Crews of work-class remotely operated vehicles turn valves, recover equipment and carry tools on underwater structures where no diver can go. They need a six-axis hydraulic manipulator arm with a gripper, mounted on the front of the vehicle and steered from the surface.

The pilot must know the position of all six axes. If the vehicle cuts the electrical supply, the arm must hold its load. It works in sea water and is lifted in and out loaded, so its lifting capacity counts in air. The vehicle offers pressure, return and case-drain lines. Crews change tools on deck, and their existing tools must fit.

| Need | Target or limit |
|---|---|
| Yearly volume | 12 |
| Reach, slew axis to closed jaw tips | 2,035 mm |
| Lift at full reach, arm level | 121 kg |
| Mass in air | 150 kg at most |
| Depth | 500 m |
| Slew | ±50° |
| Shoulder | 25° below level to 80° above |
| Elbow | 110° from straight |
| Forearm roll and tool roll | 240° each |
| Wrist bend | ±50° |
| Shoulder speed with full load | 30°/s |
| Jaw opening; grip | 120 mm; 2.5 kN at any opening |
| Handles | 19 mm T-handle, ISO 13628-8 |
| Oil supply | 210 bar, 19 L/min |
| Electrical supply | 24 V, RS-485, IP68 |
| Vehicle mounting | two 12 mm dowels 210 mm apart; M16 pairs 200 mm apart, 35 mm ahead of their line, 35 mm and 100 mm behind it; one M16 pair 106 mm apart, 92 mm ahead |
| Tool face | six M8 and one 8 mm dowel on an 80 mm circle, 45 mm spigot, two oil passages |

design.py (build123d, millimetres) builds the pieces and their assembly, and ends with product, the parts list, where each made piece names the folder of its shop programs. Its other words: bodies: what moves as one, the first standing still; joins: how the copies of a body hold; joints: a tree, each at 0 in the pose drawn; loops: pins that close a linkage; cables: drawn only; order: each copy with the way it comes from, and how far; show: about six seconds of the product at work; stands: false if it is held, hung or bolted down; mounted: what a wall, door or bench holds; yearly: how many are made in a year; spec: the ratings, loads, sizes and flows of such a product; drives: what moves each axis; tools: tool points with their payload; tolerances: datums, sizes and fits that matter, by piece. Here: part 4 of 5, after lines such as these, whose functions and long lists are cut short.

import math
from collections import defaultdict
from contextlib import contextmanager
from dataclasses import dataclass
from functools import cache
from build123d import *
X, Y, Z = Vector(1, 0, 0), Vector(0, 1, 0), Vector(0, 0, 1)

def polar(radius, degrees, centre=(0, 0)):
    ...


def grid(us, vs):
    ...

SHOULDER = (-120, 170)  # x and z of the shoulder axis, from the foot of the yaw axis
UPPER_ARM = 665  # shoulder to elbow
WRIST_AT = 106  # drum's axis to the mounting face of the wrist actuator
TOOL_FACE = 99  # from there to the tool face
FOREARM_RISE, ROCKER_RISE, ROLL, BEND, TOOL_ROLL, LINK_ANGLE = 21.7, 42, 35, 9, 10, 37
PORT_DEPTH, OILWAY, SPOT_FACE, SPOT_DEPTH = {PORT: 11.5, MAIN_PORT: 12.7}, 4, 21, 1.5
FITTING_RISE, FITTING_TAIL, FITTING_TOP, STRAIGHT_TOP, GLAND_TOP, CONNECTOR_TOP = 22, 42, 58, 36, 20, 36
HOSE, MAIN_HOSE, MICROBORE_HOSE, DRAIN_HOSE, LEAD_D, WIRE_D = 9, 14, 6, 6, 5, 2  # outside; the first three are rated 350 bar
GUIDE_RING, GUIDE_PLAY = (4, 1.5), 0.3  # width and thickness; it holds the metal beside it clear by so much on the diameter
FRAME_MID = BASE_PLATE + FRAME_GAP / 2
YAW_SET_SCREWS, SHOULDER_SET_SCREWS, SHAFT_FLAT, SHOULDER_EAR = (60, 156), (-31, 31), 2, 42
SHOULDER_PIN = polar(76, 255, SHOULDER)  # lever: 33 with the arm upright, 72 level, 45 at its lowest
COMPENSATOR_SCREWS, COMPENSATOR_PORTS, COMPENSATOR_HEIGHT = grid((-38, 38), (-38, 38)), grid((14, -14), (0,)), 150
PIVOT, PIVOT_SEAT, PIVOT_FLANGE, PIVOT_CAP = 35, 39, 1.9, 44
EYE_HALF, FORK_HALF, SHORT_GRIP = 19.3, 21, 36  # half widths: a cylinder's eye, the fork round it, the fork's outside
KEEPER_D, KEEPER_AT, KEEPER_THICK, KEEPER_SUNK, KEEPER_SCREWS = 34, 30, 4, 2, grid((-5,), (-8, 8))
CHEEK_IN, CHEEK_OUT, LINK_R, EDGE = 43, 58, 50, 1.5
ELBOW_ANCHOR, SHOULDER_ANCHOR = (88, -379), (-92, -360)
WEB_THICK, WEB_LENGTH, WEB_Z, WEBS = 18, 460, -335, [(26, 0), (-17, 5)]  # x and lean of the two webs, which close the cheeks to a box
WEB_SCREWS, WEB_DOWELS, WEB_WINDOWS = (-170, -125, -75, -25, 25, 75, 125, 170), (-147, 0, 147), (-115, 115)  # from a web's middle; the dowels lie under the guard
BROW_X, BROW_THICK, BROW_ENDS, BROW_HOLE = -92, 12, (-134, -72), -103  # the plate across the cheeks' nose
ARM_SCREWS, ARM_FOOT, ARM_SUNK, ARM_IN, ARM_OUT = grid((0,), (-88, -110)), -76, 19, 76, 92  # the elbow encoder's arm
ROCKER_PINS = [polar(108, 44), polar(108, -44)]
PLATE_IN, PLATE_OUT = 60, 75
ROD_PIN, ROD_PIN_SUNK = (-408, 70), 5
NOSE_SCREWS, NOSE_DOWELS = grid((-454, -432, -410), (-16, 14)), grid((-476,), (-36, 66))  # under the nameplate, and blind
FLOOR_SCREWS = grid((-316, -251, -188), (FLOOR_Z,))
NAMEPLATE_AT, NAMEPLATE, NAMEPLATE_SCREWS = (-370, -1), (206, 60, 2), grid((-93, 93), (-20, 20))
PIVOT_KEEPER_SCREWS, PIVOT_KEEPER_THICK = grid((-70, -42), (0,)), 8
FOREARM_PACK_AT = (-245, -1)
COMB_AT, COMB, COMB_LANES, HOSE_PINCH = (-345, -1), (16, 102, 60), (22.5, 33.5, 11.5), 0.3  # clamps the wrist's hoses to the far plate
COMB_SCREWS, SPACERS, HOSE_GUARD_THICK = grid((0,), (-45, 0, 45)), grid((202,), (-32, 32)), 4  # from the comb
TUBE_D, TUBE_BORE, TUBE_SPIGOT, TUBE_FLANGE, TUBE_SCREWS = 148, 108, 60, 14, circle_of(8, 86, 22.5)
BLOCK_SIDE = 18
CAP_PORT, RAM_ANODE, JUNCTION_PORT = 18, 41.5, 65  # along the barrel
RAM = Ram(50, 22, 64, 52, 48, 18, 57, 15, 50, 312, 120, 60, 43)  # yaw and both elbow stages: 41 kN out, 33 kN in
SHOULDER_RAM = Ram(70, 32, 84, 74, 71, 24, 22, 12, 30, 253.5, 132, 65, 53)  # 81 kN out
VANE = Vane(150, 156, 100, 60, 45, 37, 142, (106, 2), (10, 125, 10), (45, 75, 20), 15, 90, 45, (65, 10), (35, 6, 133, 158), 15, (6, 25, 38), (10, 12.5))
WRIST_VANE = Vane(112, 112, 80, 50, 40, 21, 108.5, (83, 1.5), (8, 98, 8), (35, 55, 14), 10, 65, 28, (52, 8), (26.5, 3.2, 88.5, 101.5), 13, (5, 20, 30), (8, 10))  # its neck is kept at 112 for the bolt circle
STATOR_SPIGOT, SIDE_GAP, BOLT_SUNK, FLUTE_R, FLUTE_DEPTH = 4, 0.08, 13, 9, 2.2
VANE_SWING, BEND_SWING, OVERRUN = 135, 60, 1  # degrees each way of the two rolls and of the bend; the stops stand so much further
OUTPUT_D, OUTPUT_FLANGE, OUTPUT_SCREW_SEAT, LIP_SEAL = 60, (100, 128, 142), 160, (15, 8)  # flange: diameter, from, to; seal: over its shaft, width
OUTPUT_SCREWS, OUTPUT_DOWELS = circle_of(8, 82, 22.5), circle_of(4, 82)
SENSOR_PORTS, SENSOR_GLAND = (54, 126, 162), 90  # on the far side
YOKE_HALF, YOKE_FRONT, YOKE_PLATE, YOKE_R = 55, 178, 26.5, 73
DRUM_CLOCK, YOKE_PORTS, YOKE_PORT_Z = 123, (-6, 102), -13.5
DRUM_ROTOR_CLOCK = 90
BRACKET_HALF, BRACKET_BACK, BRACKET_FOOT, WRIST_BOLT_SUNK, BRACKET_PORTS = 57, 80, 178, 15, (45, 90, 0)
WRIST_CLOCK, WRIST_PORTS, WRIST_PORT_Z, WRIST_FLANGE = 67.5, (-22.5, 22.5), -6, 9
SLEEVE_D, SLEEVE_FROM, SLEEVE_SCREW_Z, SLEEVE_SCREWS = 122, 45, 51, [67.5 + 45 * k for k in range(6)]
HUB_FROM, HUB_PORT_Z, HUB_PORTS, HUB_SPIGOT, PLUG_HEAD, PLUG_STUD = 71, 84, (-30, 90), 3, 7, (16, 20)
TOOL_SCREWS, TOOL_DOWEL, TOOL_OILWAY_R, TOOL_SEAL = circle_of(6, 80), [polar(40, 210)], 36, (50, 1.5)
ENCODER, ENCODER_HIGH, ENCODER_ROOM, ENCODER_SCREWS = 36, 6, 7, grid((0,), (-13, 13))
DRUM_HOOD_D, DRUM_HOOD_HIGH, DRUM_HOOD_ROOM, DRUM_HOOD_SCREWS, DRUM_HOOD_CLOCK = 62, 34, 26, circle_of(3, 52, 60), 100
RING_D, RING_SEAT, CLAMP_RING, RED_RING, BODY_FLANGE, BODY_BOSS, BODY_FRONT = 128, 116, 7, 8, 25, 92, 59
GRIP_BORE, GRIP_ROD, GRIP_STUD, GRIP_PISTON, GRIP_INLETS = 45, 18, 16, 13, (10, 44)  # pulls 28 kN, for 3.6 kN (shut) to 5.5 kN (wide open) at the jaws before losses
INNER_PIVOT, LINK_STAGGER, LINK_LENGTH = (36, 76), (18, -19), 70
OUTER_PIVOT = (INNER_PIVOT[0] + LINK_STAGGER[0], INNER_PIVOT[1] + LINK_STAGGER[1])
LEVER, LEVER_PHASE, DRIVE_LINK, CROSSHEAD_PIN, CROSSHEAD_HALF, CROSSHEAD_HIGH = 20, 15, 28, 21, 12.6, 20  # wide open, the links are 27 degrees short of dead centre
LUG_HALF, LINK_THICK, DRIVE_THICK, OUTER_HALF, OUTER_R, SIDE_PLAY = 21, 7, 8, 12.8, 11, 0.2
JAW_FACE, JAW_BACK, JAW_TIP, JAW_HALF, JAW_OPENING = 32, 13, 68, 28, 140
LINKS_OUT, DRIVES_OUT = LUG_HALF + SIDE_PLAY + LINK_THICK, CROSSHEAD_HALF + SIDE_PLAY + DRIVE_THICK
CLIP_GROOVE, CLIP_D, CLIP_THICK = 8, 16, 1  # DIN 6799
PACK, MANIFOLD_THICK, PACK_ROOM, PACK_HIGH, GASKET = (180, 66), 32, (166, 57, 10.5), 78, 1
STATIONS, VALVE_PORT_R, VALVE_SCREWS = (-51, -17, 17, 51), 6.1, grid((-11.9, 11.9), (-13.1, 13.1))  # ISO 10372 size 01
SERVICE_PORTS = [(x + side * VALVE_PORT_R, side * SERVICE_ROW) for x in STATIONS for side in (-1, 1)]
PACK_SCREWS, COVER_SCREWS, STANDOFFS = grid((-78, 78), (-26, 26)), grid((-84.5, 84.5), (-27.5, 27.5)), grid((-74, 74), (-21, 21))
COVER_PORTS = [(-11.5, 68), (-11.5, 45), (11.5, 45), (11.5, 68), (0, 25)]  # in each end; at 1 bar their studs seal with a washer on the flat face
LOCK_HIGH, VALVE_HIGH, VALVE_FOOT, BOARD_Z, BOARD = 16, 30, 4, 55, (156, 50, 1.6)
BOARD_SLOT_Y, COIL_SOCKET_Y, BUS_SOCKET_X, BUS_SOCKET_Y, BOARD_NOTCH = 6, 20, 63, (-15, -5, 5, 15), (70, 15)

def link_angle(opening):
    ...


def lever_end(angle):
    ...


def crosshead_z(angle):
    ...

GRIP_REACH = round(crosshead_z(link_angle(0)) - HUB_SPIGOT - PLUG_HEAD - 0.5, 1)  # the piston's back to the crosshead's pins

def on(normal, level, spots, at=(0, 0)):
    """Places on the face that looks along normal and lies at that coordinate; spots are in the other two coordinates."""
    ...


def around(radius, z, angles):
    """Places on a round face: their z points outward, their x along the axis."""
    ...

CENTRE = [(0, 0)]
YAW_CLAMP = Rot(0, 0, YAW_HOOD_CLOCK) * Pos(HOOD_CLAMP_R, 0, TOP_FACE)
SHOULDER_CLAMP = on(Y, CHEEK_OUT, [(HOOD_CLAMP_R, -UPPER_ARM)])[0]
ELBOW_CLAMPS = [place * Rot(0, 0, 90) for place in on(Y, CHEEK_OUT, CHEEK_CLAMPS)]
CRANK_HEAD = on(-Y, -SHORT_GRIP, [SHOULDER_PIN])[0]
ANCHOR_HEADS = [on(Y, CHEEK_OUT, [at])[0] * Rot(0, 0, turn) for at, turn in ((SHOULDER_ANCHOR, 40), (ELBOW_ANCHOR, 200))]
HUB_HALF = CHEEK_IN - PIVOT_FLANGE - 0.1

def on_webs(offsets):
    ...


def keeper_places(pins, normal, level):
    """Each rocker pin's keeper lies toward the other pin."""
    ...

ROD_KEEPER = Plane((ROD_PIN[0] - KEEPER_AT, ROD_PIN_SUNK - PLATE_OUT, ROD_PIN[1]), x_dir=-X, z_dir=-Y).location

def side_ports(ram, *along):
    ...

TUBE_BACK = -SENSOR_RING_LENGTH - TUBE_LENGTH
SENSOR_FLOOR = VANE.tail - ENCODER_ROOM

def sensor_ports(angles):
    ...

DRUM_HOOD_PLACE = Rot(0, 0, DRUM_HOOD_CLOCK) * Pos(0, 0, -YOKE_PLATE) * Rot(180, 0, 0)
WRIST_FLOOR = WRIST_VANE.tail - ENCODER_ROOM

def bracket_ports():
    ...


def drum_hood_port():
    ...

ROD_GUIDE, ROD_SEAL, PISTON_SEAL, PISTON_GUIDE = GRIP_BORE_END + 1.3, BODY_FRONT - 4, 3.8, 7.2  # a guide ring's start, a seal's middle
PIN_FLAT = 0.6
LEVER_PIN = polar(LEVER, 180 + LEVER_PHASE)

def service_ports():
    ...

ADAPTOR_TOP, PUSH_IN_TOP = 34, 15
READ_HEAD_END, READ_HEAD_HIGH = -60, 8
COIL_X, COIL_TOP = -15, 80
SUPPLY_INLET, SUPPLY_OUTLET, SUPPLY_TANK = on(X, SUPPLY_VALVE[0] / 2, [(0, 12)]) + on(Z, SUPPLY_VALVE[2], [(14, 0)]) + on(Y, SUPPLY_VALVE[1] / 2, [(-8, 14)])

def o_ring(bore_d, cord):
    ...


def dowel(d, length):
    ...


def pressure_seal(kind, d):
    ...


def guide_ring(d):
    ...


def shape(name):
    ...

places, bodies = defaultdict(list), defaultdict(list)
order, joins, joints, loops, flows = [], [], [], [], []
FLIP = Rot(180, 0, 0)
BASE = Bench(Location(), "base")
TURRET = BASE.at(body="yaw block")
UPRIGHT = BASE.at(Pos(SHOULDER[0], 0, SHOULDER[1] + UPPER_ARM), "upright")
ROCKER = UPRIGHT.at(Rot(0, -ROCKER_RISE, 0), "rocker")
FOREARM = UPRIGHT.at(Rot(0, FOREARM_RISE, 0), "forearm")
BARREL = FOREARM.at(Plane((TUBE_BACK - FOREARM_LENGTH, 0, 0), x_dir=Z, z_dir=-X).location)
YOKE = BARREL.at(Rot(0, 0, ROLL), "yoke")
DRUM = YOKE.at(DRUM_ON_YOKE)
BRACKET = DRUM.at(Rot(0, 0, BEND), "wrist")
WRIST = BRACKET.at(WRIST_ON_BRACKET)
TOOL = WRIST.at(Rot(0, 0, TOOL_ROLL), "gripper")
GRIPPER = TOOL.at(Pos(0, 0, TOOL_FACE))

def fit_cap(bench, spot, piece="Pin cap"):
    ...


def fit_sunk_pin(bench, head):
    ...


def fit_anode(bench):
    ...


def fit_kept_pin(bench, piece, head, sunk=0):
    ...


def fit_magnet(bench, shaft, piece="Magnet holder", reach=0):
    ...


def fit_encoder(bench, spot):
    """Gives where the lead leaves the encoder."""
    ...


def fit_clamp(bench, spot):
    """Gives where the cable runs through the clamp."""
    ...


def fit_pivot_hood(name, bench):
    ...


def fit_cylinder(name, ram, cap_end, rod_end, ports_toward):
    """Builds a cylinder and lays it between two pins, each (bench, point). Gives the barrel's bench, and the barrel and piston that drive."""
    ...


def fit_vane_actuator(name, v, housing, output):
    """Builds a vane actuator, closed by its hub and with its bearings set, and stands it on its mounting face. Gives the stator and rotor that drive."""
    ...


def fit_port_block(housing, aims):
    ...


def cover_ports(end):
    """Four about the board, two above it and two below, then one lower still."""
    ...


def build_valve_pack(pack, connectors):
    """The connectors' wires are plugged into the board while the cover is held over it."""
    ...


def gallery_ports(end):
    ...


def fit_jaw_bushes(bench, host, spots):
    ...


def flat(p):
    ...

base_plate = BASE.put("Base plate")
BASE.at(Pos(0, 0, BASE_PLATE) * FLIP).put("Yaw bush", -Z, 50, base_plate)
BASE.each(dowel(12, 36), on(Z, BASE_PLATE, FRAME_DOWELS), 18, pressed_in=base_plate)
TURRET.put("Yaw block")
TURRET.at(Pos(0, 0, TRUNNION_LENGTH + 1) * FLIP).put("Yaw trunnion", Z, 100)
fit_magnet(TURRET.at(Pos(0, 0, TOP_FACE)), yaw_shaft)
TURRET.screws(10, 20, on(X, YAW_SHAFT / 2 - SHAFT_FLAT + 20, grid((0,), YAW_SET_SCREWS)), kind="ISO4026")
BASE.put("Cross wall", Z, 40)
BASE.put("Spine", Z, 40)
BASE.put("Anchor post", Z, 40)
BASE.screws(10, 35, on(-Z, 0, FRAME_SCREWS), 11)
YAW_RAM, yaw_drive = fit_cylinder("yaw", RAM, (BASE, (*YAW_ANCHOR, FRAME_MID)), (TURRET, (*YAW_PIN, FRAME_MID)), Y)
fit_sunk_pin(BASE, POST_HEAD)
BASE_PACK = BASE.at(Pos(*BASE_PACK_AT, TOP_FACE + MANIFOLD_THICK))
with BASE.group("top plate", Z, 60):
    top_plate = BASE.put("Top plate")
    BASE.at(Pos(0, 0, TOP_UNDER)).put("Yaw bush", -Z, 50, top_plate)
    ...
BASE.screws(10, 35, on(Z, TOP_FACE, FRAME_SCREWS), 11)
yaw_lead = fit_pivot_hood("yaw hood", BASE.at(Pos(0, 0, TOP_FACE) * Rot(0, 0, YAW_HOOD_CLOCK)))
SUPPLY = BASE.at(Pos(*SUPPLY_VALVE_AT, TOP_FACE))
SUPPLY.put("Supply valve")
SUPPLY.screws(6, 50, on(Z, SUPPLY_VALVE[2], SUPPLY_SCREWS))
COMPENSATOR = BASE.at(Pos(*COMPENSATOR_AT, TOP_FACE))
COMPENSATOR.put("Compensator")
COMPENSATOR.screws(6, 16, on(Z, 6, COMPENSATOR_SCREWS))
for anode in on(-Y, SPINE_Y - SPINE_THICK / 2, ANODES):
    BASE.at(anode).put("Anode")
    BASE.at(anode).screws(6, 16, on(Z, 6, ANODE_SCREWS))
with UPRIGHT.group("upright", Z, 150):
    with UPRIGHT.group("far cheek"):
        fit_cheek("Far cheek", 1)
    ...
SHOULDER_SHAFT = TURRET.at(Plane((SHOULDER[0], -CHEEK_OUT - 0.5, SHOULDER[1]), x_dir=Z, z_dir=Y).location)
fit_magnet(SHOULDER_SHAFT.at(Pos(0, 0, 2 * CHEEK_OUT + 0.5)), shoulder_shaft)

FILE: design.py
TURRET.screws(8, 20, on(Z, SHOULDER[1] + PIVOT / 2 - SHAFT_FLAT + 20, grid(SHOULDER[:1], SHOULDER_SET_SCREWS)), kind="ISO4026")
order[-1] = {"put": order[-1]["put"], "path": [[0, 0, 30], [-120, 0, 0]]}  # in from the front, under the webs
fit_cap(SHOULDER_SHAFT, FLIP, "Pivot cap")
shoulder_lead = fit_pivot_hood("shoulder hood", UPRIGHT.at(on(Y, CHEEK_OUT, [(0, -UPPER_ARM)])[0]))
LIFT_RAM, shoulder_drive = fit_cylinder("shoulder", SHOULDER_RAM, (UPRIGHT, flat(SHOULDER_ANCHOR)), (TURRET, flat(SHOULDER_PIN)), -X)
fit_kept_pin(UPRIGHT, "Upright pin", ANCHOR_HEADS[0])
fit_sunk_pin(TURRET, CRANK_HEAD)

# ---------------------------------------------------------------- rocker, forearm and elbow
with ROCKER.group("rocker", X, 120):
    rocker_hub = ROCKER.at(Rot(90, 0, 0)).put("Rocker hub")
    for plate_name, turn in (("near", Location()), ("far", FLIP)):
        with ROCKER.at(turn).group(f"{plate_name} rocker plate", -Y, 40) as PLATE:
            PLATE.put("Rocker plate", pressed_in=rocker_hub)
            fit_anode(PLATE)
    joins.append([ROCKER.at(on(Y, SHORT_GRIP, CENTRE)[0]).put("Magnet ring", Z, 20), rocker_hub, "glue"])
    ROCKER.each("Pivot bush", on(Y, -HUB_HALF, CENTRE) + on(-Y, HUB_HALF, CENTRE), travel=30, way=-Z, pressed_in=rocker_hub)
FOREARM_PACK = FOREARM.at(on(-Y, PLATE_IN - MANIFOLD_THICK, [FOREARM_PACK_AT])[0])
with FOREARM.group("forearm", -X, 150):
    nose = FOREARM.put("Nose")
    for hand, plate_name in ((1, "Far side plate"), (-1, "Near side plate")):
        FOREARM.each(dowel(10, 24), on(Y * hand, hand * PLATE_IN, NOSE_DOWELS), 15.5, pressed_in=nose)
        FOREARM.put(plate_name, Y * hand, 30)
        FOREARM.screws(8, 20, on(Y * hand, hand * PLATE_OUT, NOSE_SCREWS), 8.5, black=True)
    with FOREARM_PACK.group("forearm valve pack", -Y, 140):  # it goes in and out from below, with only the floor off
        build_valve_pack(FOREARM_PACK, cover_ports(-1)[1:4])
        FOREARM_PACK.each("Main port plug", gallery_ports(1), travel=15)
        FOREARM_PACK.each("Port plug", cover_ports(1)[:4] + cover_ports(-1)[4:], travel=15)
        FOREARM_PACK.each("Relief valve", cover_ports(1)[4:], travel=15)
        forearm_oil = FOREARM_PACK.elbow(cover_ports(-1)[0], -Y)
        forearm_mains = [FOREARM_PACK.elbow(spot, aim, "Main hose elbow") for spot, aim in zip(gallery_ports(-1), (-Y, (0, -0.55, 1)))]
    FOREARM.screws(6, 16, on(Y, PLATE_OUT, PACK_SCREWS, FOREARM_PACK_AT), 7)
    FOREARM.put("Floor", -Z, 70)
    for hand in (-1, 1):
        FOREARM.screws(5, 20, on(Y * hand, hand * PLATE_OUT, FLOOR_SCREWS), 6, black=True)
    fit_anode(FOREARM)
NAME_FACE = FOREARM.at(on(-Y, -PLATE_OUT, [NAMEPLATE_AT])[0])
NAME_FACE.put("Nameplate")
NAME_FACE.screws(3, 8, on(Z, NAMEPLATE[2], NAMEPLATE_SCREWS), kind="ISO7380")
ELBOW_SHAFT = FOREARM.at(Plane((0, -PLATE_OUT - PIVOT_KEEPER_THICK, 0), x_dir=Z, z_dir=Y).location)
elbow_shaft = ELBOW_SHAFT.put("Elbow shaft", -Z, 180)
fit_magnet(FOREARM.at(on(Y, ARM_IN, CENTRE)[0]), elbow_shaft)
PIVOT_KEEPER = FOREARM.at(on(-Y, -PLATE_OUT, CENTRE)[0])
PIVOT_KEEPER.put("Pivot keeper")
PIVOT_KEEPER.screws(6, 16, on(Z, PIVOT_KEEPER_THICK, PIVOT_KEEPER_SCREWS), KEEPER_SUNK)
fit_cap(ELBOW_SHAFT, FLIP, "Pivot cap")
with UPRIGHT.group("elbow encoder", Y, 40):
    UPRIGHT.put("Encoder arm")
    elbow_lead = fit_encoder(UPRIGHT, on(-Y, ARM_IN + ENCODER_ROOM, CENTRE)[0])
UPRIGHT.screws(6, 25, on(Y, ARM_OUT, ARM_SCREWS), ARM_SUNK)
LOWER_RAM, rocker_drive = fit_cylinder("lower elbow", RAM, (UPRIGHT, flat(ELBOW_ANCHOR)), (ROCKER, flat(ROCKER_PINS[1])), X)
UPPER_RAM, elbow_drive = fit_cylinder("upper elbow", RAM, (ROCKER, flat(ROCKER_PINS[0])), (FOREARM, flat(ROD_PIN)), Z)
fit_kept_pin(UPRIGHT, "Upright pin", ANCHOR_HEADS[1])
for keeper_spot in keeper_places(ROCKER_PINS, -Y, -SHORT_GRIP):
    fit_kept_pin(ROCKER, "Short pin", keeper_spot * Pos(-KEEPER_AT, 0, 0), KEEPER_SUNK)
fit_kept_pin(FOREARM, "Forearm pin", ROD_KEEPER * Pos(-KEEPER_AT, 0, 0))

# ---------------------------------------------------------------- barrel, drum and wrist
BARREL.put("Barrel tube", Z, 30)
BARREL.screws(10, 30, on(Z, TUBE_BACK + TUBE_FLANGE, TUBE_SCREWS))
with BARREL.group("sensor ring", Z, 30):
    BARREL.put("Sensor ring")
    roll_lead = fit_encoder(BARREL, Pos(0, 0, SENSOR_FLOOR) * Rot(0, 0, SENSOR_GLAND))
roll_drive = fit_vane_actuator("barrel", VANE, BARREL, YOKE)
BARREL.screws(10, 150, on(Z, 2 * VANE.middle, VANE.bolt_spots), BOLT_SUNK)
YOKE.put("Yoke", Z, 70)
YOKE.screws(8, 30, on(Z, OUTPUT_SCREW_SEAT, OUTPUT_SCREWS), black=True)
fit_anode(YOKE)
DRUM_HOUSING = DRUM.at(Rot(0, 0, DRUM_CLOCK))
bend_drive = fit_vane_actuator("drum", VANE, DRUM_HOUSING, BRACKET.at(Rot(0, 0, DRUM_ROTOR_CLOCK)))
DRUM_HOUSING.screws(10, 130, on(Z, 2 * VANE.middle, VANE.bolt_spots), BOLT_SUNK)
with DRUM.at(DRUM_HOOD_PLACE).group("drum hood", Z, 50) as HOOD:
    HOOD.put("Drum hood")
    bend_lead = fit_encoder(HOOD, Pos(0, 0, DRUM_HOOD_ROOM) * FLIP)
    HOOD.at(Pos(0, 0, 0.75)).put(o_ring(40, 2), -Z, 10)
HOOD.screws(4, 35, on(Z, DRUM_HOOD_HIGH, DRUM_HOOD_SCREWS), 4)
WRIST_HOUSING = WRIST.at(Rot(0, 0, WRIST_CLOCK))
with BRACKET.group("wrist", Z, 200):
    BRACKET.put("Wrist bracket")
    fit_anode(BRACKET)
    tool_lead = fit_encoder(WRIST, Pos(0, 0, WRIST_FLOOR) * Rot(0, 0, BRACKET_PORTS[0]))
    tool_drive = fit_vane_actuator("wrist", WRIST_VANE, WRIST_HOUSING, TOOL.at(Rot(0, 0, 90)))
    WRIST_HOUSING.screws(8, 80, on(-Z, BRACKET_BACK - WRIST_AT, WRIST_VANE.bolt_spots), WRIST_BOLT_SUNK)
BRACKET.screws(8, 30, on(Z, OUTPUT_SCREW_SEAT, OUTPUT_SCREWS), black=True)

# ---------------------------------------------------------------- gripper
CROSSHEAD = GRIPPER.at(Pos(0, 0, crosshead_z(LINK_ANGLE)), "jaw piston")
with GRIPPER.group("gripper body", Z, 40):
    grip_drive = [GRIPPER.put("Gripper body")]
    for way_angle, inlet_z, outside_d in zip(HUB_PORTS, GRIP_INLETS, (RING_SEAT, BODY_BOSS)):
        GRIPPER.each("Oilway plug", around(outside_d / 2, inlet_z, (way_angle,)), 0.5, 15)
        GRIPPER.oil_flows((*polar(SLEEVE_D / 2 - 10, way_angle), HUB_PORT_Z - TOOL_FACE), (*polar(GRIP_BORE / 2 - 4, way_angle), inlet_z))
        GRIPPER.each(o_ring(8.5, 1.5), on(-Z, 0.57, [polar(TOOL_OILWAY_R, way_angle)]), travel=10)
    GRIPPER.at(Pos(0, 0, ROD_GUIDE)).put(guide_ring(GRIP_ROD), Z, 40)
    GRIPPER.at(Pos(0, 0, ROD_SEAL)).put(pressure_seal("Rod seal", GRIP_ROD), Z, 40)
    fit_jaw_bushes(GRIPPER, grip_drive[0], [(side * x, z) for x, z in (INNER_PIVOT, OUTER_PIVOT) for side in (-1, 1)])
    with CROSSHEAD.at(Pos(0, 0, -GRIP_REACH)).group("jaw piston", -Z, 120) as PISTON:
        grip_drive.append(PISTON.put("Jaw piston"))
        PISTON.at(Pos(0, 0, PISTON_SEAL)).put(pressure_seal("Piston seal", GRIP_BORE - 6), -Z, 20)
        PISTON.at(Pos(0, 0, PISTON_GUIDE)).put(guide_ring(GRIP_BORE - 2 * GUIDE_RING[1]), Z, 20)
    GRIPPER.at(Pos(0, 0, CLAMP_RING)).put("Red ring", -Z, 30)
    GRIPPER.put("Clamp ring", -Z, 30)
    crosshead = CROSSHEAD.put("Crosshead", Z, 30)  # tightened against a pin spanner in the piston
GRIPPER.screws(8, 35, on(Z, BODY_FLANGE, TOOL_SCREWS))
CROSSHEAD.each("Crosshead pin", on(-Y, 0, grid((-CROSSHEAD_PIN, CROSSHEAD_PIN), (0,))), pressed_in=crosshead)


def fit_clip_pin(bench, piece, spot):
    pin = bench.at(on(-Y, -LINKS_OUT - 0.05, [spot])[0])
    copy = pin.put(piece, Z, 80)
    joins.append([pin.at(Pos(0, 0, -2 * LINKS_OUT - 0.12 - CLIP_THICK)).put("Clip", -X, 12), copy, "snap"])


for jaw_name, turn in (("upper", Location()), ("lower", Rot(0, 0, 180))):
    finger = GRIPPER.at(turn)
    lever_x, lever_z = lever_end(LINK_ANGLE)
    inner = finger.at(Pos(*flat(INNER_PIVOT)) * Rot(0, LINK_ANGLE, 0), f"{jaw_name} inner link")
    outer = finger.at(Pos(*flat(OUTER_PIVOT)) * Rot(0, LINK_ANGLE, 0), f"{jaw_name} outer link")
    jaw = inner.at(Pos(0, 0, LINK_LENGTH) * Rot(0, -LINK_ANGLE, 0), f"{jaw_name} jaw")
    drive = finger.at(Pos(lever_x, 0, lever_z) * Rot(0, math.degrees(math.asin((CROSSHEAD_PIN - lever_x) / DRIVE_LINK)), 0))
    drive_links = {hand: drive.at(Pos(0, hand * (DRIVES_OUT - DRIVE_THICK / 2), 0), f"{jaw_name} {side} drive link") for hand, side in ((-1, "left"), (1, "right"))}
    outer.put("Outer link", Z, 40)
    with jaw.group(jaw.body, Z, 40):
        fit_jaw_bushes(jaw, jaw.put("Jaw"), [(0, 0), LINK_STAGGER])
    outer.each("Outer pin", on(-Y, -LUG_HALF, grid((0,), (0, LINK_LENGTH))))
    outer.screws(6, 6, on(X, OUTER_R, grid((0,), (LINK_LENGTH, 0))), PIN_FLAT, kind="ISO4026")
    for hand, link in drive_links.items():
        link.put("Drive link", Y * hand, 30)
    for hand in (-1, 1):
        inner.at(Pos(0, hand * (LINKS_OUT - LINK_THICK / 2), 0)).put("Inner link", Y * hand, 30)
    for pin_name, pin_spot in (("Jaw pin", (0, 0)), ("Jaw pin", (0, LINK_LENGTH)), ("Lever pin", LEVER_PIN)):
        fit_clip_pin(inner, pin_name, pin_spot)
    inner.joint(f"{jaw_name} inner link", GRIPPER, Y)
    outer.joint(f"{jaw_name} outer link", GRIPPER, Y)
    jaw.joint(f"{jaw_name} jaw", inner, Y)
    outer.pinned(jaw, (0, 0, LINK_LENGTH))
    for link in drive_links.values():
        link.joint(link.body, inner, Y)
        link.pinned(CROSSHEAD, (0, 0, DRIVE_LINK))

# ---------------------------------------------------------------- the driven axes; ranges count from the pose as drawn
followers, joints = joints, []
JAWS_SHUT, JAWS_OPEN = (round(crosshead_z(link_angle(opening)) - crosshead_z(LINK_ANGLE), 2) for opening in (0.1, JAW_OPENING))
TURRET.at(Pos(0, 0, FRAME_MID)).joint("yaw", BASE, range=[-60, 60])
UPRIGHT.at(Pos(0, 0, -UPPER_ARM)).joint("shoulder", TURRET, Y, range=[-120, 0])
# The elbow is one axis in two stages of 62 degrees, one for each cylinder: 124 degrees from the straight arm
ROCKER.joint("elbow rocker", UPRIGHT, Y, range=[-28, 34])
FOREARM.joint("elbow", ROCKER, Y, range=[-28, 34])
YOKE.at(Pos(0, 0, VANE.middle)).joint("forearm roll", FOREARM, range=[-VANE_SWING - ROLL, VANE_SWING - ROLL])
BRACKET.at(Pos(0, 0, VANE.middle)).joint("wrist bend", YOKE, range=[-BEND_SWING - BEND, BEND_SWING - BEND])
TOOL.at(Pos(0, 0, WRIST_VANE.middle)).joint("tool roll", WRIST, range=[end + WRIST_CLOCK - 90 - TOOL_ROLL for end in (-VANE_SWING, VANE_SWING)])
CROSSHEAD.at(Pos(0, 0, -GRIP_REACH / 2)).joint("grip", GRIPPER, Z, "slide", range=[JAWS_SHUT, JAWS_OPEN])
joints += followers

# ================================================================ hoses and cables
# Oil: 210 bar, 19 L/min, filtered, from the vehicle to the supply valve, on to both packs' pressure galleries; one return, which the supply valve's tank port joins.
#   Base pack: shoulder, lower elbow cylinder, yaw, upper elbow cylinder. Forearm pack: wrist bend, tool roll, grip, forearm roll.
#   The compensator holds both pack covers and the three actuators' bearing rooms 0.5 bar above the sea. What the seals weep into them leaves at 0.7 bar
#   through the drain valve to the vehicle's case-drain line; if that is blocked, three relief valves open to the sea at 1 bar.
# 24 V, 1 A: from the vehicle through a bulkhead connector to the base board, and on through the bus cable to the forearm board; RS-485 runs with it.
# 5 V, 0.25 A: made on each board for its processor, its transceivers and up to five encoders.
#   Servo valves (10 mA each): one amplifier and one two-core lead each, from the board above them. Supply valve (0.33 A): the base board's solenoid switch.
#   Encoders: yaw, shoulder, rocker, elbow and wrist bend go to the base board; forearm roll and tool roll to the forearm board.
#   Each elbow stage has its own loop: the rocker's read head gives the lower one, the elbow's encoder less that the upper one.
#   Stop: the operator's button takes the 24 V away; the supply valve shuts and vents the arm to the return, and the lock valves hold every axis.
# Each hose and lead is long enough for the whole range of the joints that it passes
cables = []


def backward(stop):
    return [stop[0], stop[1], [-v for v in stop[2]]] if len(stop) > 2 else stop


def lay(d, start, between, end, finish="black rubber"):
    """start and end are the stops on the way out of each end, or just one."""
    start, end = ([way] if isinstance(way[0], str) else way for way in (start, end))
    cables.append({"d": d, "finish": finish, "through": [*start, *between, *map(backward, reversed(end))]})


def ram_ports(barrel, cap_aim, rod_aim):
    """The hose ends of a cylinder's cap side and rod side, and the short hose that carries the rod side's oil along the barrel."""
    cap_port, junction, rod_port = side_ports(RAM, CAP_PORT, JUNCTION_PORT, RAM.rod_port)
    cap_side, transfer = barrel.elbow(cap_port, cap_aim), barrel.elbow(junction, -X)
    y = BLOCK_SIDE + FITTING_RISE
    lay(MICROBORE_HOSE, transfer, [barrel.heading((-22, y, z), Z) for z in (JUNCTION_PORT + 26, RAM.rod_port - 26)], barrel.elbow(rod_port, -X))
    return cap_side, barrel.elbow(on(-Y, -BLOCK_SIDE, [(RAM.port_x, JUNCTION_PORT)])[0], rod_aim)


def from_board(pack, end, k, across=False):
    """Lays a connector's wires in a service loop to its socket on the board, or across to the supply socket. Gives where the lead leaves the connector's plug."""
    (y, z), lane, high, out = COVER_PORTS[k], 0.8 * BUS_SOCKET_Y[k], BOARD_Z + 17.5, X * end
    stops = [((end * PACK_ROOM[0] / 2, y, z), -out), *[((end * 75, 0.7 * y, BOARD_Z), Z)] * (z < BOARD_Z), ((end * 60, lane, high), -out)]
    if across:
        stops += [((BUS_SOCKET_X - 14, BUS_SOCKET_Y[0], high), X), ((BUS_SOCKET_X, BUS_SOCKET_Y[0], BOARD_Z + BOARD[2]), -Z)]
    else:
        stops += [((end * 10, lane, high), -out), ((end * 2.5, lane - 7, high - 1), -Y), ((end * 10, lane - 14, high - 2), out),
                  ((end * (BUS_SOCKET_X - 12), BUS_SOCKET_Y[k], high - 2), out), ((end * BUS_SOCKET_X, BUS_SOCKET_Y[k], BOARD_Z + BOARD[2]), -Z)]
    cables.append({"d": WIRE_D, "finish": "black plastic", "through": [pack.heading(*stop) for stop in stops]})
    return pack.heading((end * (PACK[0] / 2 + CONNECTOR_TOP), y, z), out)


def from_forearm_pack(k):
    """A service hose leaves through the far side plate and turns forward under the guard. The six that pass a joint go through the comb."""
    (x, row), station = SERVICE_PORTS[k], k // 2
    x, middle = x + FOREARM_PACK_AT[0], COMB_AT[1]
    if station < len(COMB_LANES):
        z = middle + math.copysign(COMB_LANES[station], row)
        run = [FOREARM.heading((at, HOSE_RUN, z), -X) for at in (x - 33, COMB_AT[0] - COMB[0])]
    elif row < 0:
        run = [FOREARM.heading((x - 4, HOSE_RUN, 12), Z), FOREARM.heading((x - 46, HOSE_RUN, 52), -X), FOREARM.heading((-305, HOSE_RUN, 54), (-1, 0, 0.2))]
    else:
        run = [FOREARM.heading((x - 15, HOSE_RUN, 52), (-0.7, 0, 1)), FOREARM.heading((x - 58, HOSE_RUN, 68), -X), FOREARM.heading((-305, HOSE_RUN, 70), (-1, 0, 0.2))]
    return [FOREARM_PACK.straight(service_ports()[k]), *run]


def coil_lead(pack, x):
    """From a valve's socket, over the board and down through its hole."""
    return [*[pack.heading((x, COIL_SOCKET_Y, BOARD_Z + z), Z) for z in (BOARD[2], 6)], pack.heading((x, (BOARD_SLOT_Y + COIL_SOCKET_Y) / 2, BOARD_Z + 13), -Y),
            *[pack.heading((x, BOARD_SLOT_Y, z), -Z) for z in (BOARD_Z + 6, LOCK_HIGH + VALVE_HIGH)]]


HOSE_RUN = PLATE_OUT + COMB[2] - (HOSE - HOSE_PINCH) / 2  # how far out the wrist's hoses lie
for pack in (BASE_PACK, FOREARM_PACK):
    for station_x in STATIONS:
        cables.append({"d": WIRE_D, "finish": "red plastic", "through": coil_lead(pack, station_x)})

# ---------------------------------------------------------------- from the base pack to the cylinders
base_mains = [BASE_PACK.elbow(spot, aim, "Main hose elbow") for spot, aim in zip(gallery_ports(-1), ((0, -0.6, 1), Y))]
lay(MAIN_HOSE, SUPPLY.elbow(SUPPLY_OUTLET, X, "Main hose elbow"), [BASE.heading((416, 10, 256), (0, 1, -0.4))],
    BASE_PACK.straight(gallery_ports(1)[0], "Main hose end"))
SUPPLY.straight(SUPPLY_INLET, "Main hose end")  # takes the vehicle's pressure hose
_, tank_end = BASE_PACK.elbow(gallery_ports(1)[1], Y, "Return tee")  # its side takes the vehicle's return hose
lay(HOSE, SUPPLY.elbow(SUPPLY_TANK, X), [BASE.heading((395, 2, 227), X), BASE.heading((437, 42, 227), Y)], tank_end)
lift_rod, lift_cap = (LIFT_RAM.elbow(spot, aim) for spot, aim in zip(side_ports(SHOULDER_RAM, SHOULDER_RAM.rod_port, CAP_PORT), ((1, 0, -1), (1, 0, 1))))
lay(HOSE, base_ends[0], BASE.via((168, 150, 194), (110, 215, 200)) + TURRET.via((-60, 220, 220)) + UPRIGHT.via((-170, 110, -520)), lift_rod)
lay(HOSE, base_ends[1], BASE.via((120, 255, 205)) + TURRET.via((-60, 275, 250)) + UPRIGHT.via((-180, 120, -490)), lift_cap)
lower_cap, lower_rod = ram_ports(LOWER_RAM, X, (1, 0, -1))
lay(HOSE, base_ends[2], BASE.via((202, 150, 194), (205, 290, 215), (245, 350, 340), (240, 200, 460)) + UPRIGHT.via((260, 50, -338)), lower_cap)
lay(HOSE, base_ends[3], BASE.via((232, 300, 222), (265, 355, 340), (250, 130, 445)) + UPRIGHT.via((240, -30, -355)), lower_rod)
yaw_cap, yaw_rod = ram_ports(YAW_RAM, X, X)
lay(HOSE, base_ends[4], BASE.via((236, 150, 194), (236, 200, 194), (243, 232, 166), (250, 200, 138)), yaw_rod)
lay(HOSE, base_ends[5], BASE.via((256, 190, 182), (280, 220, 130)), yaw_cap)
upper_cap, upper_rod = ram_ports(UPPER_RAM, (1, 0, -0.6), (1, 0, -0.5))
lay(HOSE, upper_rod, ROCKER.via((220, -40, 162), (280, -40, -26)) + UPRIGHT.via((318, -40, -60), (305, -10, -250))
    + BASE.via((260, 235, 370), (270, 300, 260), (270, 150, 194)), base_ends[6])
lay(HOSE, upper_cap, ROCKER.via((237, 40, 107), (297, 40, -47)) + UPRIGHT.via((345, 40, -70), (345, 50, -260))
    + BASE.via((300, 305, 410), (310, 340, 255)), base_ends[7])

# ---------------------------------------------------------------- pressure and return hang from the forearm's skirt
lay(MAIN_HOSE, forearm_mains[0], FOREARM.via((-400, 35, -115)) + UPRIGHT.via((-464, 35, -42), (-502, 40, -138), (-524, 65, -260), (-400, 200, -470))
    + BASE.via((-150, 262, 360), (40, 130, 420), (112, 10, 340)), base_mains[0])
lay(MAIN_HOSE, forearm_mains[1], FOREARM.via((-364, -13, -52), (-415, -8, -115)) + UPRIGHT.via((-478, 10, -42), (-510, 22, -138), (-532, 48, -260), (-415, 195, -490))
    + BASE.via((-150, 290, 315), (60, 225, 255)), base_mains[1])

# ---------------------------------------------------------------- from the forearm pack to the wrist
bend_ends, roll_ends = fit_port_block(DRUM_HOUSING, (-Z, -Z)), fit_port_block(BARREL, (-Z, -Z))
tool_ends = [WRIST_HOUSING.straight(spot) for spot in around(WRIST_VANE.band / 2 - SPOT_DEPTH, WRIST_VANE.middle + WRIST_PORT_Z, WRIST_PORTS)]
open_port, shut_port = around(SLEEVE_D / 2 - SPOT_DEPTH, HUB_PORT_Z, HUB_PORTS)
for k, (onward, hose_end) in enumerate([
        (FOREARM.via((-550, 240, -16)) + YOKE.via((105, 205, 145)), bend_ends[1]),
        (FOREARM.via((-430, 136, 20), (-560, 245, 0)) + YOKE.via((125, 205, 170)), bend_ends[0]),
        (FOREARM.via((-570, 300, -55)) + YOKE.via((100, 325, 250)) + WRIST.via((12, 165, 25)), tool_ends[1]),
        (FOREARM.via((-440, 138, 33), (-580, 280, 20)) + YOKE.via((175, 290, 250)) + WRIST.via((125, 135, 25)), tool_ends[0]),
        (FOREARM.via((-473, 200, 56), (-609, 290, 123), (-723, 282, 151)) + YOKE.via((260, 88, 252)) + WRIST.via((156, 31, 51)), TOOL.elbow(shut_port, (1, 0, -0.8))),
        (FOREARM.via((-465, 216, 71), (-641, 375, 144), (-788, 359, 191)) + YOKE.via((321, 103, 335)) + WRIST.via((182, -14, 128)), TOOL.straight(open_port)),
        (FOREARM.via((-366, 124, 100), (-385, 85, 155), (-469, 30, 176)), roll_ends[0]),
        (FOREARM.via((-354, 134, 108), (-385, 110, 168), (-469, 62, 186)), roll_ends[1])]):
    lay(HOSE, from_forearm_pack(k), onward, hose_end)
COMB_FOOT = FOREARM.at(on(Y, PLATE_OUT, [COMB_AT])[0])
COMB_FOOT.put("Hose comb")
COMB_FOOT.each("Spacer", on(Z, 0, SPACERS))
COMB_FOOT.at(Pos(0, 0, COMB[2])).put("Hose guard")
COMB_FOOT.screws(5, 75, on(Z, COMB[2] + HOSE_GUARD_THICK, COMB_SCREWS + SPACERS))

# ---------------------------------------------------------------- compensating oil
to_arm, to_vehicle = on(Z, COMPENSATOR_HEIGHT, COMPENSATOR_PORTS)
COMPENSATOR.straight(to_vehicle, "Drain valve")  # takes the vehicle's case-drain hose
lay(DRAIN_HOSE, COMPENSATOR.elbow(to_arm, X), BASE.via((335, -15, 360), (347, -10, 300)), BASE_PACK.elbow(cover_ports(1)[4], -Y))
ring_out, ring_in, ring_relief = sensor_ports(SENSOR_PORTS)
BARREL.straight(ring_relief, "Relief valve")
to_forearm, from_base = BARREL.elbow(ring_in, -Z, "Hose tee")
# The long hose from the base runs in a guard sleeve
lay(HOSE + 3, from_base, FOREARM.via((-600, 135, -105)) + UPRIGHT.via((-611, 110, 23), (-622, 100, -107), (-622, 110, -202), (-580, 200, -350))
    + BASE.via((-300, 370, 400), (20, 110, 280)), BASE_PACK.straight(cover_ports(-1)[4]))
lay(DRAIN_HOSE, to_forearm, FOREARM.via((-490, 52, -66), (-430, 0, -72), (-385, -34, -80)), forearm_oil)
drum_out, drum_in = around(YOKE_R - SPOT_DEPTH, YOKE_PORT_Z, YOKE_PORTS)
lay(DRAIN_HOSE, BARREL.elbow(ring_out, Z), FOREARM.via((-640, 135, 45), (-670, 225, 20)) + YOKE.via((135, 215, 185), (75, 175, 240)), DRUM.straight(drum_in))
DRUM.straight(drum_out, "Drain adaptor")
wrist_gland, wrist_oil, wrist_relief = bracket_ports()
WRIST.straight(wrist_relief, "Relief valve")
lay(DRAIN_HOSE, DRUM.straight(drum_out * Pos(0, 0, ADAPTOR_TOP), "Push-in fitting", PUSH_IN_TOP), WRIST.via((68, -20, 40), (84, 40, 40), (84, 120, 38), (84, 142, 12), (84, 100, 0)),
    WRIST.elbow(wrist_oil, (1, 0, 0.4)))

# ---------------------------------------------------------------- bus and encoder leads
from_board(BASE_PACK, 1, 0)  # takes the vehicle's lead
out_of_box = [UPRIGHT.heading((WEBS[0][0], y, WEB_Z + WEB_WINDOWS[0]), (1, 0, -1)) for y in (-5, 5)]
lay(LEAD_D, from_board(FOREARM_PACK, -1, 1, across=True), [FOREARM.heading((-390, -24, -33), (-0.2, -0.3, -1))] + FOREARM.via((-440, -40, -60), (-469, -25, -99), (-433, -20, -199))
    + UPRIGHT.via((-465, -20, -112), (-420, -15, -153), (-350, -10, -136), (-262, -5, -97), (-175, 0, -76))
    + [UPRIGHT.heading((BROW_X, 0, BROW_HOLE), (1, 0, -0.6)), UPRIGHT.heading(flat(on_webs(WEB_WINDOWS)[-1]), (1, 0, -1.2)), *UPRIGHT.via((2, -5, -300), (7, -5, -400)), out_of_box[0]]
    + BASE.via((40, -70, 380), (150, -230, 370), (330, -190, 375), (425, 0, 355)), from_board(BASE_PACK, 1, 1))  # a service loop for yaw and shoulder

lay(LEAD_D, [bend_lead, HOOD.straight(drum_hood_port()[0], "Cable gland", GLAND_TOP)], YOKE.via((100, 115, 275), (20, 150, 262))
    + UPRIGHT.via((-708, 218, 71), (-636, 282, -36), (-541, 316, -134), (-423, 334, -196), (-305, 344, -225), (-165, 353, -234), (-100, 362, -247), (-76, 376, -312))
    + BASE.via((-60, 440, 390), (300, 140, 385), (400, 115, 335)), from_board(BASE_PACK, 1, 2))
lay(3, SUPPLY.heading((COIL_X, 0, COIL_TOP), Z), BASE.via((330, -45, 335), (380, 10, 345), (385, 70, 335)), from_board(BASE_PACK, 1, 3))
lay(LEAD_D, READ_HEAD.heading((0, READ_HEAD_END, READ_HEAD_HIGH / 2), -Y), [*UPRIGHT.via((0, 30, -140), (4, 8, -300), (7, 5, -400)), out_of_box[1]]
    + UPRIGHT.via((75, 30, -490)) + BASE.via((-40, 150, 370), (-20, 260, 375), (30, 240, 375), (50, 100, 335)), from_board(BASE_PACK, -1, 0))
lay(LEAD_D, yaw_lead, fit_clamp(BASE, YAW_CLAMP) + BASE.via((62, 50, 255)), from_board(BASE_PACK, -1, 1))
lay(LEAD_D, shoulder_lead, fit_clamp(UPRIGHT, SHOULDER_CLAMP) + TURRET.via((-40, 150, 215)) + BASE.via((20, 140, 300)), from_board(BASE_PACK, -1, 2))
lay(LEAD_D, elbow_lead, [UPRIGHT.heading((30, ARM_IN + 4, 0), X), *UPRIGHT.via((60, 82, -35), (44, 68, -140))]
    + [stop for clamp_spot in ELBOW_CLAMPS for stop in fit_clamp(UPRIGHT, clamp_spot)] + UPRIGHT.via((34, 70, -370), (30, 74, -480), (15, 110, -560))
    + BASE.via((-70, 240, 300), (30, 190, 340)), from_board(BASE_PACK, -1, 3))
lay(LEAD_D, [roll_lead, BARREL.straight(sensor_ports([SENSOR_GLAND])[0], "Cable gland", GLAND_TOP)],
    FOREARM.via((-530, 112, 10), (-400, 100, 64), (-350, 70, 70), (-358, 40, 45)) + [FOREARM.heading((-390, 2, 14), (0, -1, -0.3))], from_board(FOREARM_PACK, -1, 2))
lay(LEAD_D, [tool_lead, WRIST.straight(wrist_gland, "Cable gland", GLAND_TOP)], WRIST.via((76, 88, -24), (50, 150, -30)) + YOKE.via((95, 205, 262))
    + FOREARM.via((-740, 260, -25), (-600, 170, 0), (-480, 112, 20), (-390, 108, 56), (-336, 76, 66), (-344, 38, 48), (-368, 8, 30)) + [FOREARM.heading((-390, -22, 20), (0, -1, -0.5))],
    from_board(FOREARM_PACK, -1, 3))

if __name__ == "__main__":
    assembly = Compound(children=[
        places["Base plate"][0] * shape("Base plate"),  # Base plate-1
        *[place * shape("Yaw bush") for place in places["Yaw bush"]],  # Yaw bush
        *[place * shape("Dowel 12x36") for place in places["Dowel 12x36"]],  # Dowel 12x36
        places["Yaw block"][0] * shape("Yaw block"),  # Yaw block-1
        *[place * shape("Button anode") for place in places["Button anode"]],  # Button anode
        *[place * shape("Yaw trunnion") for place in places["Yaw trunnion"]],  # Yaw trunnion
        *[place * shape("Magnet holder") for place in places["Magnet holder"]],  # Magnet holder
        *[place * shape("Encoder magnet") for place in places["Encoder magnet"]],  # Encoder magnet
        *[place * shape("Set screw M10x20") for place in places["Set screw M10x20"]],  # Set screw M10x20
        places["Cross wall"][0] * shape("Cross wall"),  # Cross wall-1
        places["Spine"][0] * shape("Spine"),  # Spine-1
        places["Anchor post"][0] * shape("Anchor post"),  # Anchor post-1
        *[place * shape("Screw M10x35") for place in places["Screw M10x35"]],  # Screw M10x35
        *[place * shape("Cylinder barrel") for place in places["Cylinder barrel"]],  # Cylinder barrel
        *[place * shape("Oilway plug") for place in places["Oilway plug"]],  # Oilway plug
        *[place * shape("Cylinder rod") for place in places["Cylinder rod"]],  # Cylinder rod
        *[place * shape("O-ring 15.5x1.5") for place in places["O-ring 15.5x1.5"]],  # O-ring 15.5x1.5
        places["Cylinder piston"][0] * shape("Cylinder piston"),  # Cylinder piston-1
        places["Lower elbow piston"][0] * shape("Lower elbow piston"),  # Lower elbow piston-1
        places["Upper elbow piston"][0] * shape("Upper elbow piston"),  # Upper elbow piston-1
        *[place * shape("Piston seal 44") for place in places["Piston seal 44"]],  # Piston seal 44
        *[place * shape("Guide ring 47") for place in places["Guide ring 47"]],  # Guide ring 47
        *[place * shape("Cylinder gland") for place in places["Cylinder gland"]],  # Cylinder gland
        *[place * shape("Rod seal 22") for place in places["Rod seal 22"]],  # Rod seal 22
        *[place * shape("Wiper seal 22") for place in places["Wiper seal 22"]],  # Wiper seal 22
        *[place * shape("O-ring 48x2.5") for place in places["O-ring 48x2.5"]],  # O-ring 48x2.5
        *[place * shape("Cylinder eye") for place in places["Cylinder eye"]],  # Cylinder eye
        *[place * shape("Eye bush") for place in places["Eye bush"]],  # Eye bush
        *[place * shape("Cylinder cap") for place in places["Cylinder cap"]],  # Cylinder cap
        *[place * shape("Grease nipple") for place in places["Grease nipple"]],  # Grease nipple
        *[place * shape("Sunk pin") for place in places["Sunk pin"]],  # Sunk pin
        *[place * shape("Pin cap") for place in places["Pin cap"]],  # Pin cap
        *[place * shape("Countersunk screw M8x20") for place in places["Countersunk screw M8x20"]],  # Countersunk screw M8x20
        *[place * shape("Screw M5x10") for place in places["Screw M5x10"]],  # Screw M5x10
        places["Top plate"][0] * shape("Top plate"),  # Top plate-1
        *[place * shape("Manifold") for place in places["Manifold"]],  # Manifold
        *[place * shape("Lock valve") for place in places["Lock valve"]],  # Lock valve
        *[place * shape("Servo valve") for place in places["Servo valve"]],  # Servo valve
        *[place * shape("Screw M4x25") for place in places["Screw M4x25"]],  # Screw M4x25
        *[place * shape("Standoff") for place in places["Standoff"]],  # Standoff
        *[place * shape("Valve board") for place in places["Valve board"]],  # Valve board
        *[place * shape("Screw M3x6") for place in places["Screw M3x6"]],  # Screw M3x6
        *[place * shape("Pack gasket") for place in places["Pack gasket"]],  # Pack gasket
        *[place * shape("Pack cover") for place in places["Pack cover"]],  # Pack cover
        *[place * shape("Bulkhead connector") for place in places["Bulkhead connector"]],  # Bulkhead connector
        *[place * shape("Screw M5x90") for place in places["Screw M5x90"]],  # Screw M5x90
        *[place * shape("Screw M6x16") for place in places["Screw M6x16"]],  # Screw M6x16
        *[place * shape("Hose elbow") for place in places["Hose elbow"]],  # Hose elbow
        *[place * shape("Pivot hood") for place in places["Pivot hood"]],  # Pivot hood
        *[place * shape("Encoder") for place in places["Encoder"]],  # Encoder
        *[place * shape("Screw M4x20") for place in places["Screw M4x20"]],  # Screw M4x20
        places["Supply valve"][0] * shape("Supply valve"),  # Supply valve-1
        *[place * shape("Screw M6x50") for place in places["Screw M6x50"]],  # Screw M6x50
        places["Compensator"][0] * shape("Compensator"),  # Compensator-1
        *[place * shape("Anode") for place in places["Anode"]],  # Anode
        places["Far cheek"][0] * shape("Far cheek"),  # Far cheek-1
        *[place * shape("Pivot bush") for place in places["Pivot bush"]],  # Pivot bush
        places["Read head"][0] * shape("Read head"),  # Read head-1
        *[place * shape("Screw M3x10") for place in places["Screw M3x10"]],  # Screw M3x10
        *[place * shape("Web") for place in places["Web"]],  # Web
        *[place * shape("Dowel 10x24") for place in places["Dowel 10x24"]],  # Dowel 10x24
        places["Anchor block"][0] * shape("Anchor block"),  # Anchor block-1
        places["Brow plate"][0] * shape("Brow plate"),  # Brow plate-1
        places["Near cheek"][0] * shape("Near cheek"),  # Near cheek-1
        *[place * shape("Screw M8x20 black") for place in places["Screw M8x20 black"]],  # Screw M8x20 black
        *[place * shape("Screw M4x20 black") for place in places["Screw M4x20 black"]],  # Screw M4x20 black
        places["Guard"][0] * shape("Guard"),  # Guard-1
        places["Shoulder shaft"][0] * shape("Shoulder shaft"),  # Shoulder shaft-1
        *[place * shape("Set screw M8x20") for place in places["Set screw M8x20"]],  # Set screw M8x20
        *[place * shape("Pivot cap") for place in places["Pivot cap"]],  # Pivot cap
        places["Shoulder barrel"][0] * shape("Shoulder barrel"),  # Shoulder barrel-1
        places["Shoulder rod"][0] * shape("Shoulder rod"),  # Shoulder rod-1
        places["O-ring 21.5x1.5"][0] * shape("O-ring 21.5x1.5"),  # O-ring 21.5x1.5-1
        places["Shoulder piston"][0] * shape("Shoulder piston"),  # Shoulder piston-1
        places["Piston seal 64"][0] * shape("Piston seal 64"),  # Piston seal 64-1
        *[place * shape("Guide ring 67") for place in places["Guide ring 67"]],  # Guide ring 67
        places["Shoulder gland"][0] * shape("Shoulder gland"),  # Shoulder gland-1
        places["Rod seal 32"][0] * shape("Rod seal 32"),  # Rod seal 32-1
        places["Wiper seal 32"][0] * shape("Wiper seal 32"),  # Wiper seal 32-1
        *[place * shape("O-ring 71x2.5") for place in places["O-ring 71x2.5"]],  # O-ring 71x2.5
        places["Shoulder eye"][0] * shape("Shoulder eye"),  # Shoulder eye-1
        places["Shoulder cap"][0] * shape("Shoulder cap"),  # Shoulder cap-1
        *[place * shape("Upright pin") for place in places["Upright pin"]],  # Upright pin
        *[place * shape("Pin keeper") for place in places["Pin keeper"]],  # Pin keeper
        *[place * shape("Button screw M4x10") for place in places["Button screw M4x10"]],  # Button screw M4x10
        places["Rocker hub"][0] * shape("Rocker hub"),  # Rocker hub-1
        *[place * shape("Rocker plate") for place in places["Rocker plate"]],  # Rocker plate
        places["Magnet ring"][0] * shape("Magnet ring"),  # Magnet ring-1
        places["Nose"][0] * shape("Nose"),  # Nose-1
        places["Far side plate"][0] * shape("Far side plate"),  # Far side plate-1
        places["Near side plate"][0] * shape("Near side plate"),  # Near side plate-1
        *[place * shape("Main port plug") for place in places["Main port plug"]],  # Main port plug
        *[place * shape("Port plug") for place in places["Port plug"]],  # Port plug
        *[place * shape("Relief valve") for place in places["Relief valve"]],  # Relief valve
        *[place * shape("Main hose elbow") for place in places["Main hose elbow"]],  # Main hose elbow
        places["Floor"][0] * shape("Floor"),  # Floor-1
        *[place * shape("Screw M5x20 black") for place in places["Screw M5x20 black"]],  # Screw M5x20 black
        places["Nameplate"][0] * shape("Nameplate"),  # Nameplate-1
        *[place * shape("Button screw M3x8") for place in places["Button screw M3x8"]],  # Button screw M3x8
        places["Elbow shaft"][0] * shape("Elbow shaft"),  # Elbow shaft-1
        places["Pivot keeper"][0] * shape("Pivot keeper"),  # Pivot keeper-1
        places["Encoder arm"][0] * shape("Encoder arm"),  # Encoder arm-1
        *[place * shape("Screw M6x25") for place in places["Screw M6x25"]],  # Screw M6x25
        *[place * shape("Short pin") for place in places["Short pin"]],  # Short pin
        places["Forearm pin"][0] * shape("Forearm pin"),  # Forearm pin-1
        places["Barrel tube"][0] * shape("Barrel tube"),  # Barrel tube-1
        *[place * shape("Screw M10x30") for place in places["Screw M10x30"]],  # Screw M10x30
        places["Sensor ring"][0] * shape("Sensor ring"),  # Sensor ring-1
        *[place * shape("Vane rotor") for place in places["Vane rotor"]],  # Vane rotor
        *[place * shape("Vane") for place in places["Vane"]],  # Vane
        *[place * shape("Vane seal cushion") for place in places["Vane seal cushion"]],  # Vane seal cushion
        *[place * shape("Vane seal blade") for place in places["Vane seal blade"]],  # Vane seal blade
        places["Vane stator"][0] * shape("Vane stator"),  # Vane stator-1
        places["Drum stator"][0] * shape("Drum stator"),  # Drum stator-1
        *[place * shape("Vane abutment blade") for place in places["Vane abutment blade"]],  # Vane abutment blade
        *[place * shape("Vane cover") for place in places["Vane cover"]],  # Vane cover
        *[place * shape("Rotary seal 45") for place in places["Rotary seal 45"]],  # Rotary seal 45
        *[place * shape("O-ring 106x2") for place in places["O-ring 106x2"]],  # O-ring 106x2
        *[place * shape("O-ring 56x1.5") for place in places["O-ring 56x1.5"]],  # O-ring 56x1.5
        *[place * shape("Vane end seal") for place in places["Vane end seal"]],  # Vane end seal
        *[place * shape("O-ring 86x2") for place in places["O-ring 86x2"]],  # O-ring 86x2
        *[place * shape("Vane bearing cone") for place in places["Vane bearing cone"]],  # Vane bearing cone
        *[place * shape("Vane bearing cup") for place in places["Vane bearing cup"]],  # Vane bearing cup
        *[place * shape("Vane shim") for place in places["Vane shim"]],  # Vane shim
        *[place * shape("Lip seal") for place in places["Lip seal"]],  # Lip seal
        *[place * shape("Output hub") for place in places["Output hub"]],  # Output hub
        *[place * shape("O-ring 44.5x2") for place in places["O-ring 44.5x2"]],  # O-ring 44.5x2
        *[place * shape("Dowel 8x20") for place in places["Dowel 8x20"]],  # Dowel 8x20
        *[place * shape("Screw M8x25") for place in places["Screw M8x25"]],  # Screw M8x25
        *[place * shape("Vane lock nut") for place in places["Vane lock nut"]],  # Vane lock nut
        *[place * shape("Screw M10x150") for place in places["Screw M10x150"]],  # Screw M10x150
        places["Yoke"][0] * shape("Yoke"),  # Yoke-1
        *[place * shape("Screw M8x30 black") for place in places["Screw M8x30 black"]],  # Screw M8x30 black
        places["Magnet stalk"][0] * shape("Magnet stalk"),  # Magnet stalk-1
        *[place * shape("Screw M10x130") for place in places["Screw M10x130"]],  # Screw M10x130
        places["Drum hood"][0] * shape("Drum hood"),  # Drum hood-1
        places["O-ring 40x2"][0] * shape("O-ring 40x2"),  # O-ring 40x2-1
        *[place * shape("Screw M4x35") for place in places["Screw M4x35"]],  # Screw M4x35
        places["Wrist bracket"][0] * shape("Wrist bracket"),  # Wrist bracket-1
        places["Wrist rotor"][0] * shape("Wrist rotor"),  # Wrist rotor-1
        places["Wrist vane"][0] * shape("Wrist vane"),  # Wrist vane-1
        *[place * shape("Screw M5x20") for place in places["Screw M5x20"]],  # Screw M5x20
        *[place * shape("Wrist seal cushion") for place in places["Wrist seal cushion"]],  # Wrist seal cushion
        places["Wrist seal blade"][0] * shape("Wrist seal blade"),  # Wrist seal blade-1
        places["Wrist stator"][0] * shape("Wrist stator"),  # Wrist stator-1
        places["Wrist abutment blade"][0] * shape("Wrist abutment blade"),  # Wrist abutment blade-1
        *[place * shape("Dowel 6x12") for place in places["Dowel 6x12"]],  # Dowel 6x12
        places["Wrist rear cover"][0] * shape("Wrist rear cover"),  # Wrist rear cover-1
        *[place * shape("Rotary seal 35") for place in places["Rotary seal 35"]],  # Rotary seal 35
        *[place * shape("O-ring 83x1.5") for place in places["O-ring 83x1.5"]],  # O-ring 83x1.5
        *[place * shape("O-ring 46x1.5") for place in places["O-ring 46x1.5"]],  # O-ring 46x1.5
        *[place * shape("Wrist end seal") for place in places["Wrist end seal"]],  # Wrist end seal
        places["O-ring 61x2"][0] * shape("O-ring 61x2"),  # O-ring 61x2-1
        *[place * shape("Wrist bearing cone") for place in places["Wrist bearing cone"]],  # Wrist bearing cone
        *[place * shape("Wrist bearing cup") for place in places["Wrist bearing cup"]],  # Wrist bearing cup
        places["Wrist front cover"][0] * shape("Wrist front cover"),  # Wrist front cover-1
        places["Wrist shim"][0] * shape("Wrist shim"),  # Wrist shim-1
        places["Wrist sleeve"][0] * shape("Wrist sleeve"),  # Wrist sleeve-1
        *[place * shape("Button screw M5x12") for place in places["Button screw M5x12"]],  # Button screw M5x12
        places["Tool hub"][0] * shape("Tool hub"),  # Tool hub-1
        places["Wrist lip seal"][0] * shape("Wrist lip seal"),  # Wrist lip seal-1
        places["Dowel 8x16"][0] * shape("Dowel 8x16"),  # Dowel 8x16-1
        places["O-ring 50x1.5"][0] * shape("O-ring 50x1.5"),  # O-ring 50x1.5-1
        places["Cylinder plug"][0] * shape("Cylinder plug"),  # Cylinder plug-1
        places["Back-up ring 45"][0] * shape("Back-up ring 45"),  # Back-up ring 45-1
        places["O-ring 41x2"][0] * shape("O-ring 41x2"),  # O-ring 41x2-1
        places["Wrist lock nut"][0] * shape("Wrist lock nut"),  # Wrist lock nut-1
        *[place * shape("Screw M8x80") for place in places["Screw M8x80"]],  # Screw M8x80
        places["Gripper body"][0] * shape("Gripper body"),  # Gripper body-1
        *[place * shape("O-ring 8.5x1.5") for place in places["O-ring 8.5x1.5"]],  # O-ring 8.5x1.5
        places["Guide ring 18"][0] * shape("Guide ring 18"),  # Guide ring 18-1
        places["Rod seal 18"][0] * shape("Rod seal 18"),  # Rod seal 18-1
        *[place * shape("Jaw bush") for place in places["Jaw bush"]],  # Jaw bush
        places["Jaw piston"][0] * shape("Jaw piston"),  # Jaw piston-1
        places["Piston seal 39"][0] * shape("Piston seal 39"),  # Piston seal 39-1
        places["Guide ring 42"][0] * shape("Guide ring 42"),  # Guide ring 42-1
        places["Red ring"][0] * shape("Red ring"),  # Red ring-1
        places["Clamp ring"][0] * shape("Clamp ring"),  # Clamp ring-1
        *[place * shape("Screw M8x35") for place in places["Screw M8x35"]],  # Screw M8x35
        places["Crosshead"][0] * shape("Crosshead"),  # Crosshead-1
        *[place * shape("Crosshead pin") for place in places["Crosshead pin"]],  # Crosshead pin
        *[place * shape("Outer link") for place in places["Outer link"]],  # Outer link
        *[place * shape("Jaw") for place in places["Jaw"]],  # Jaw
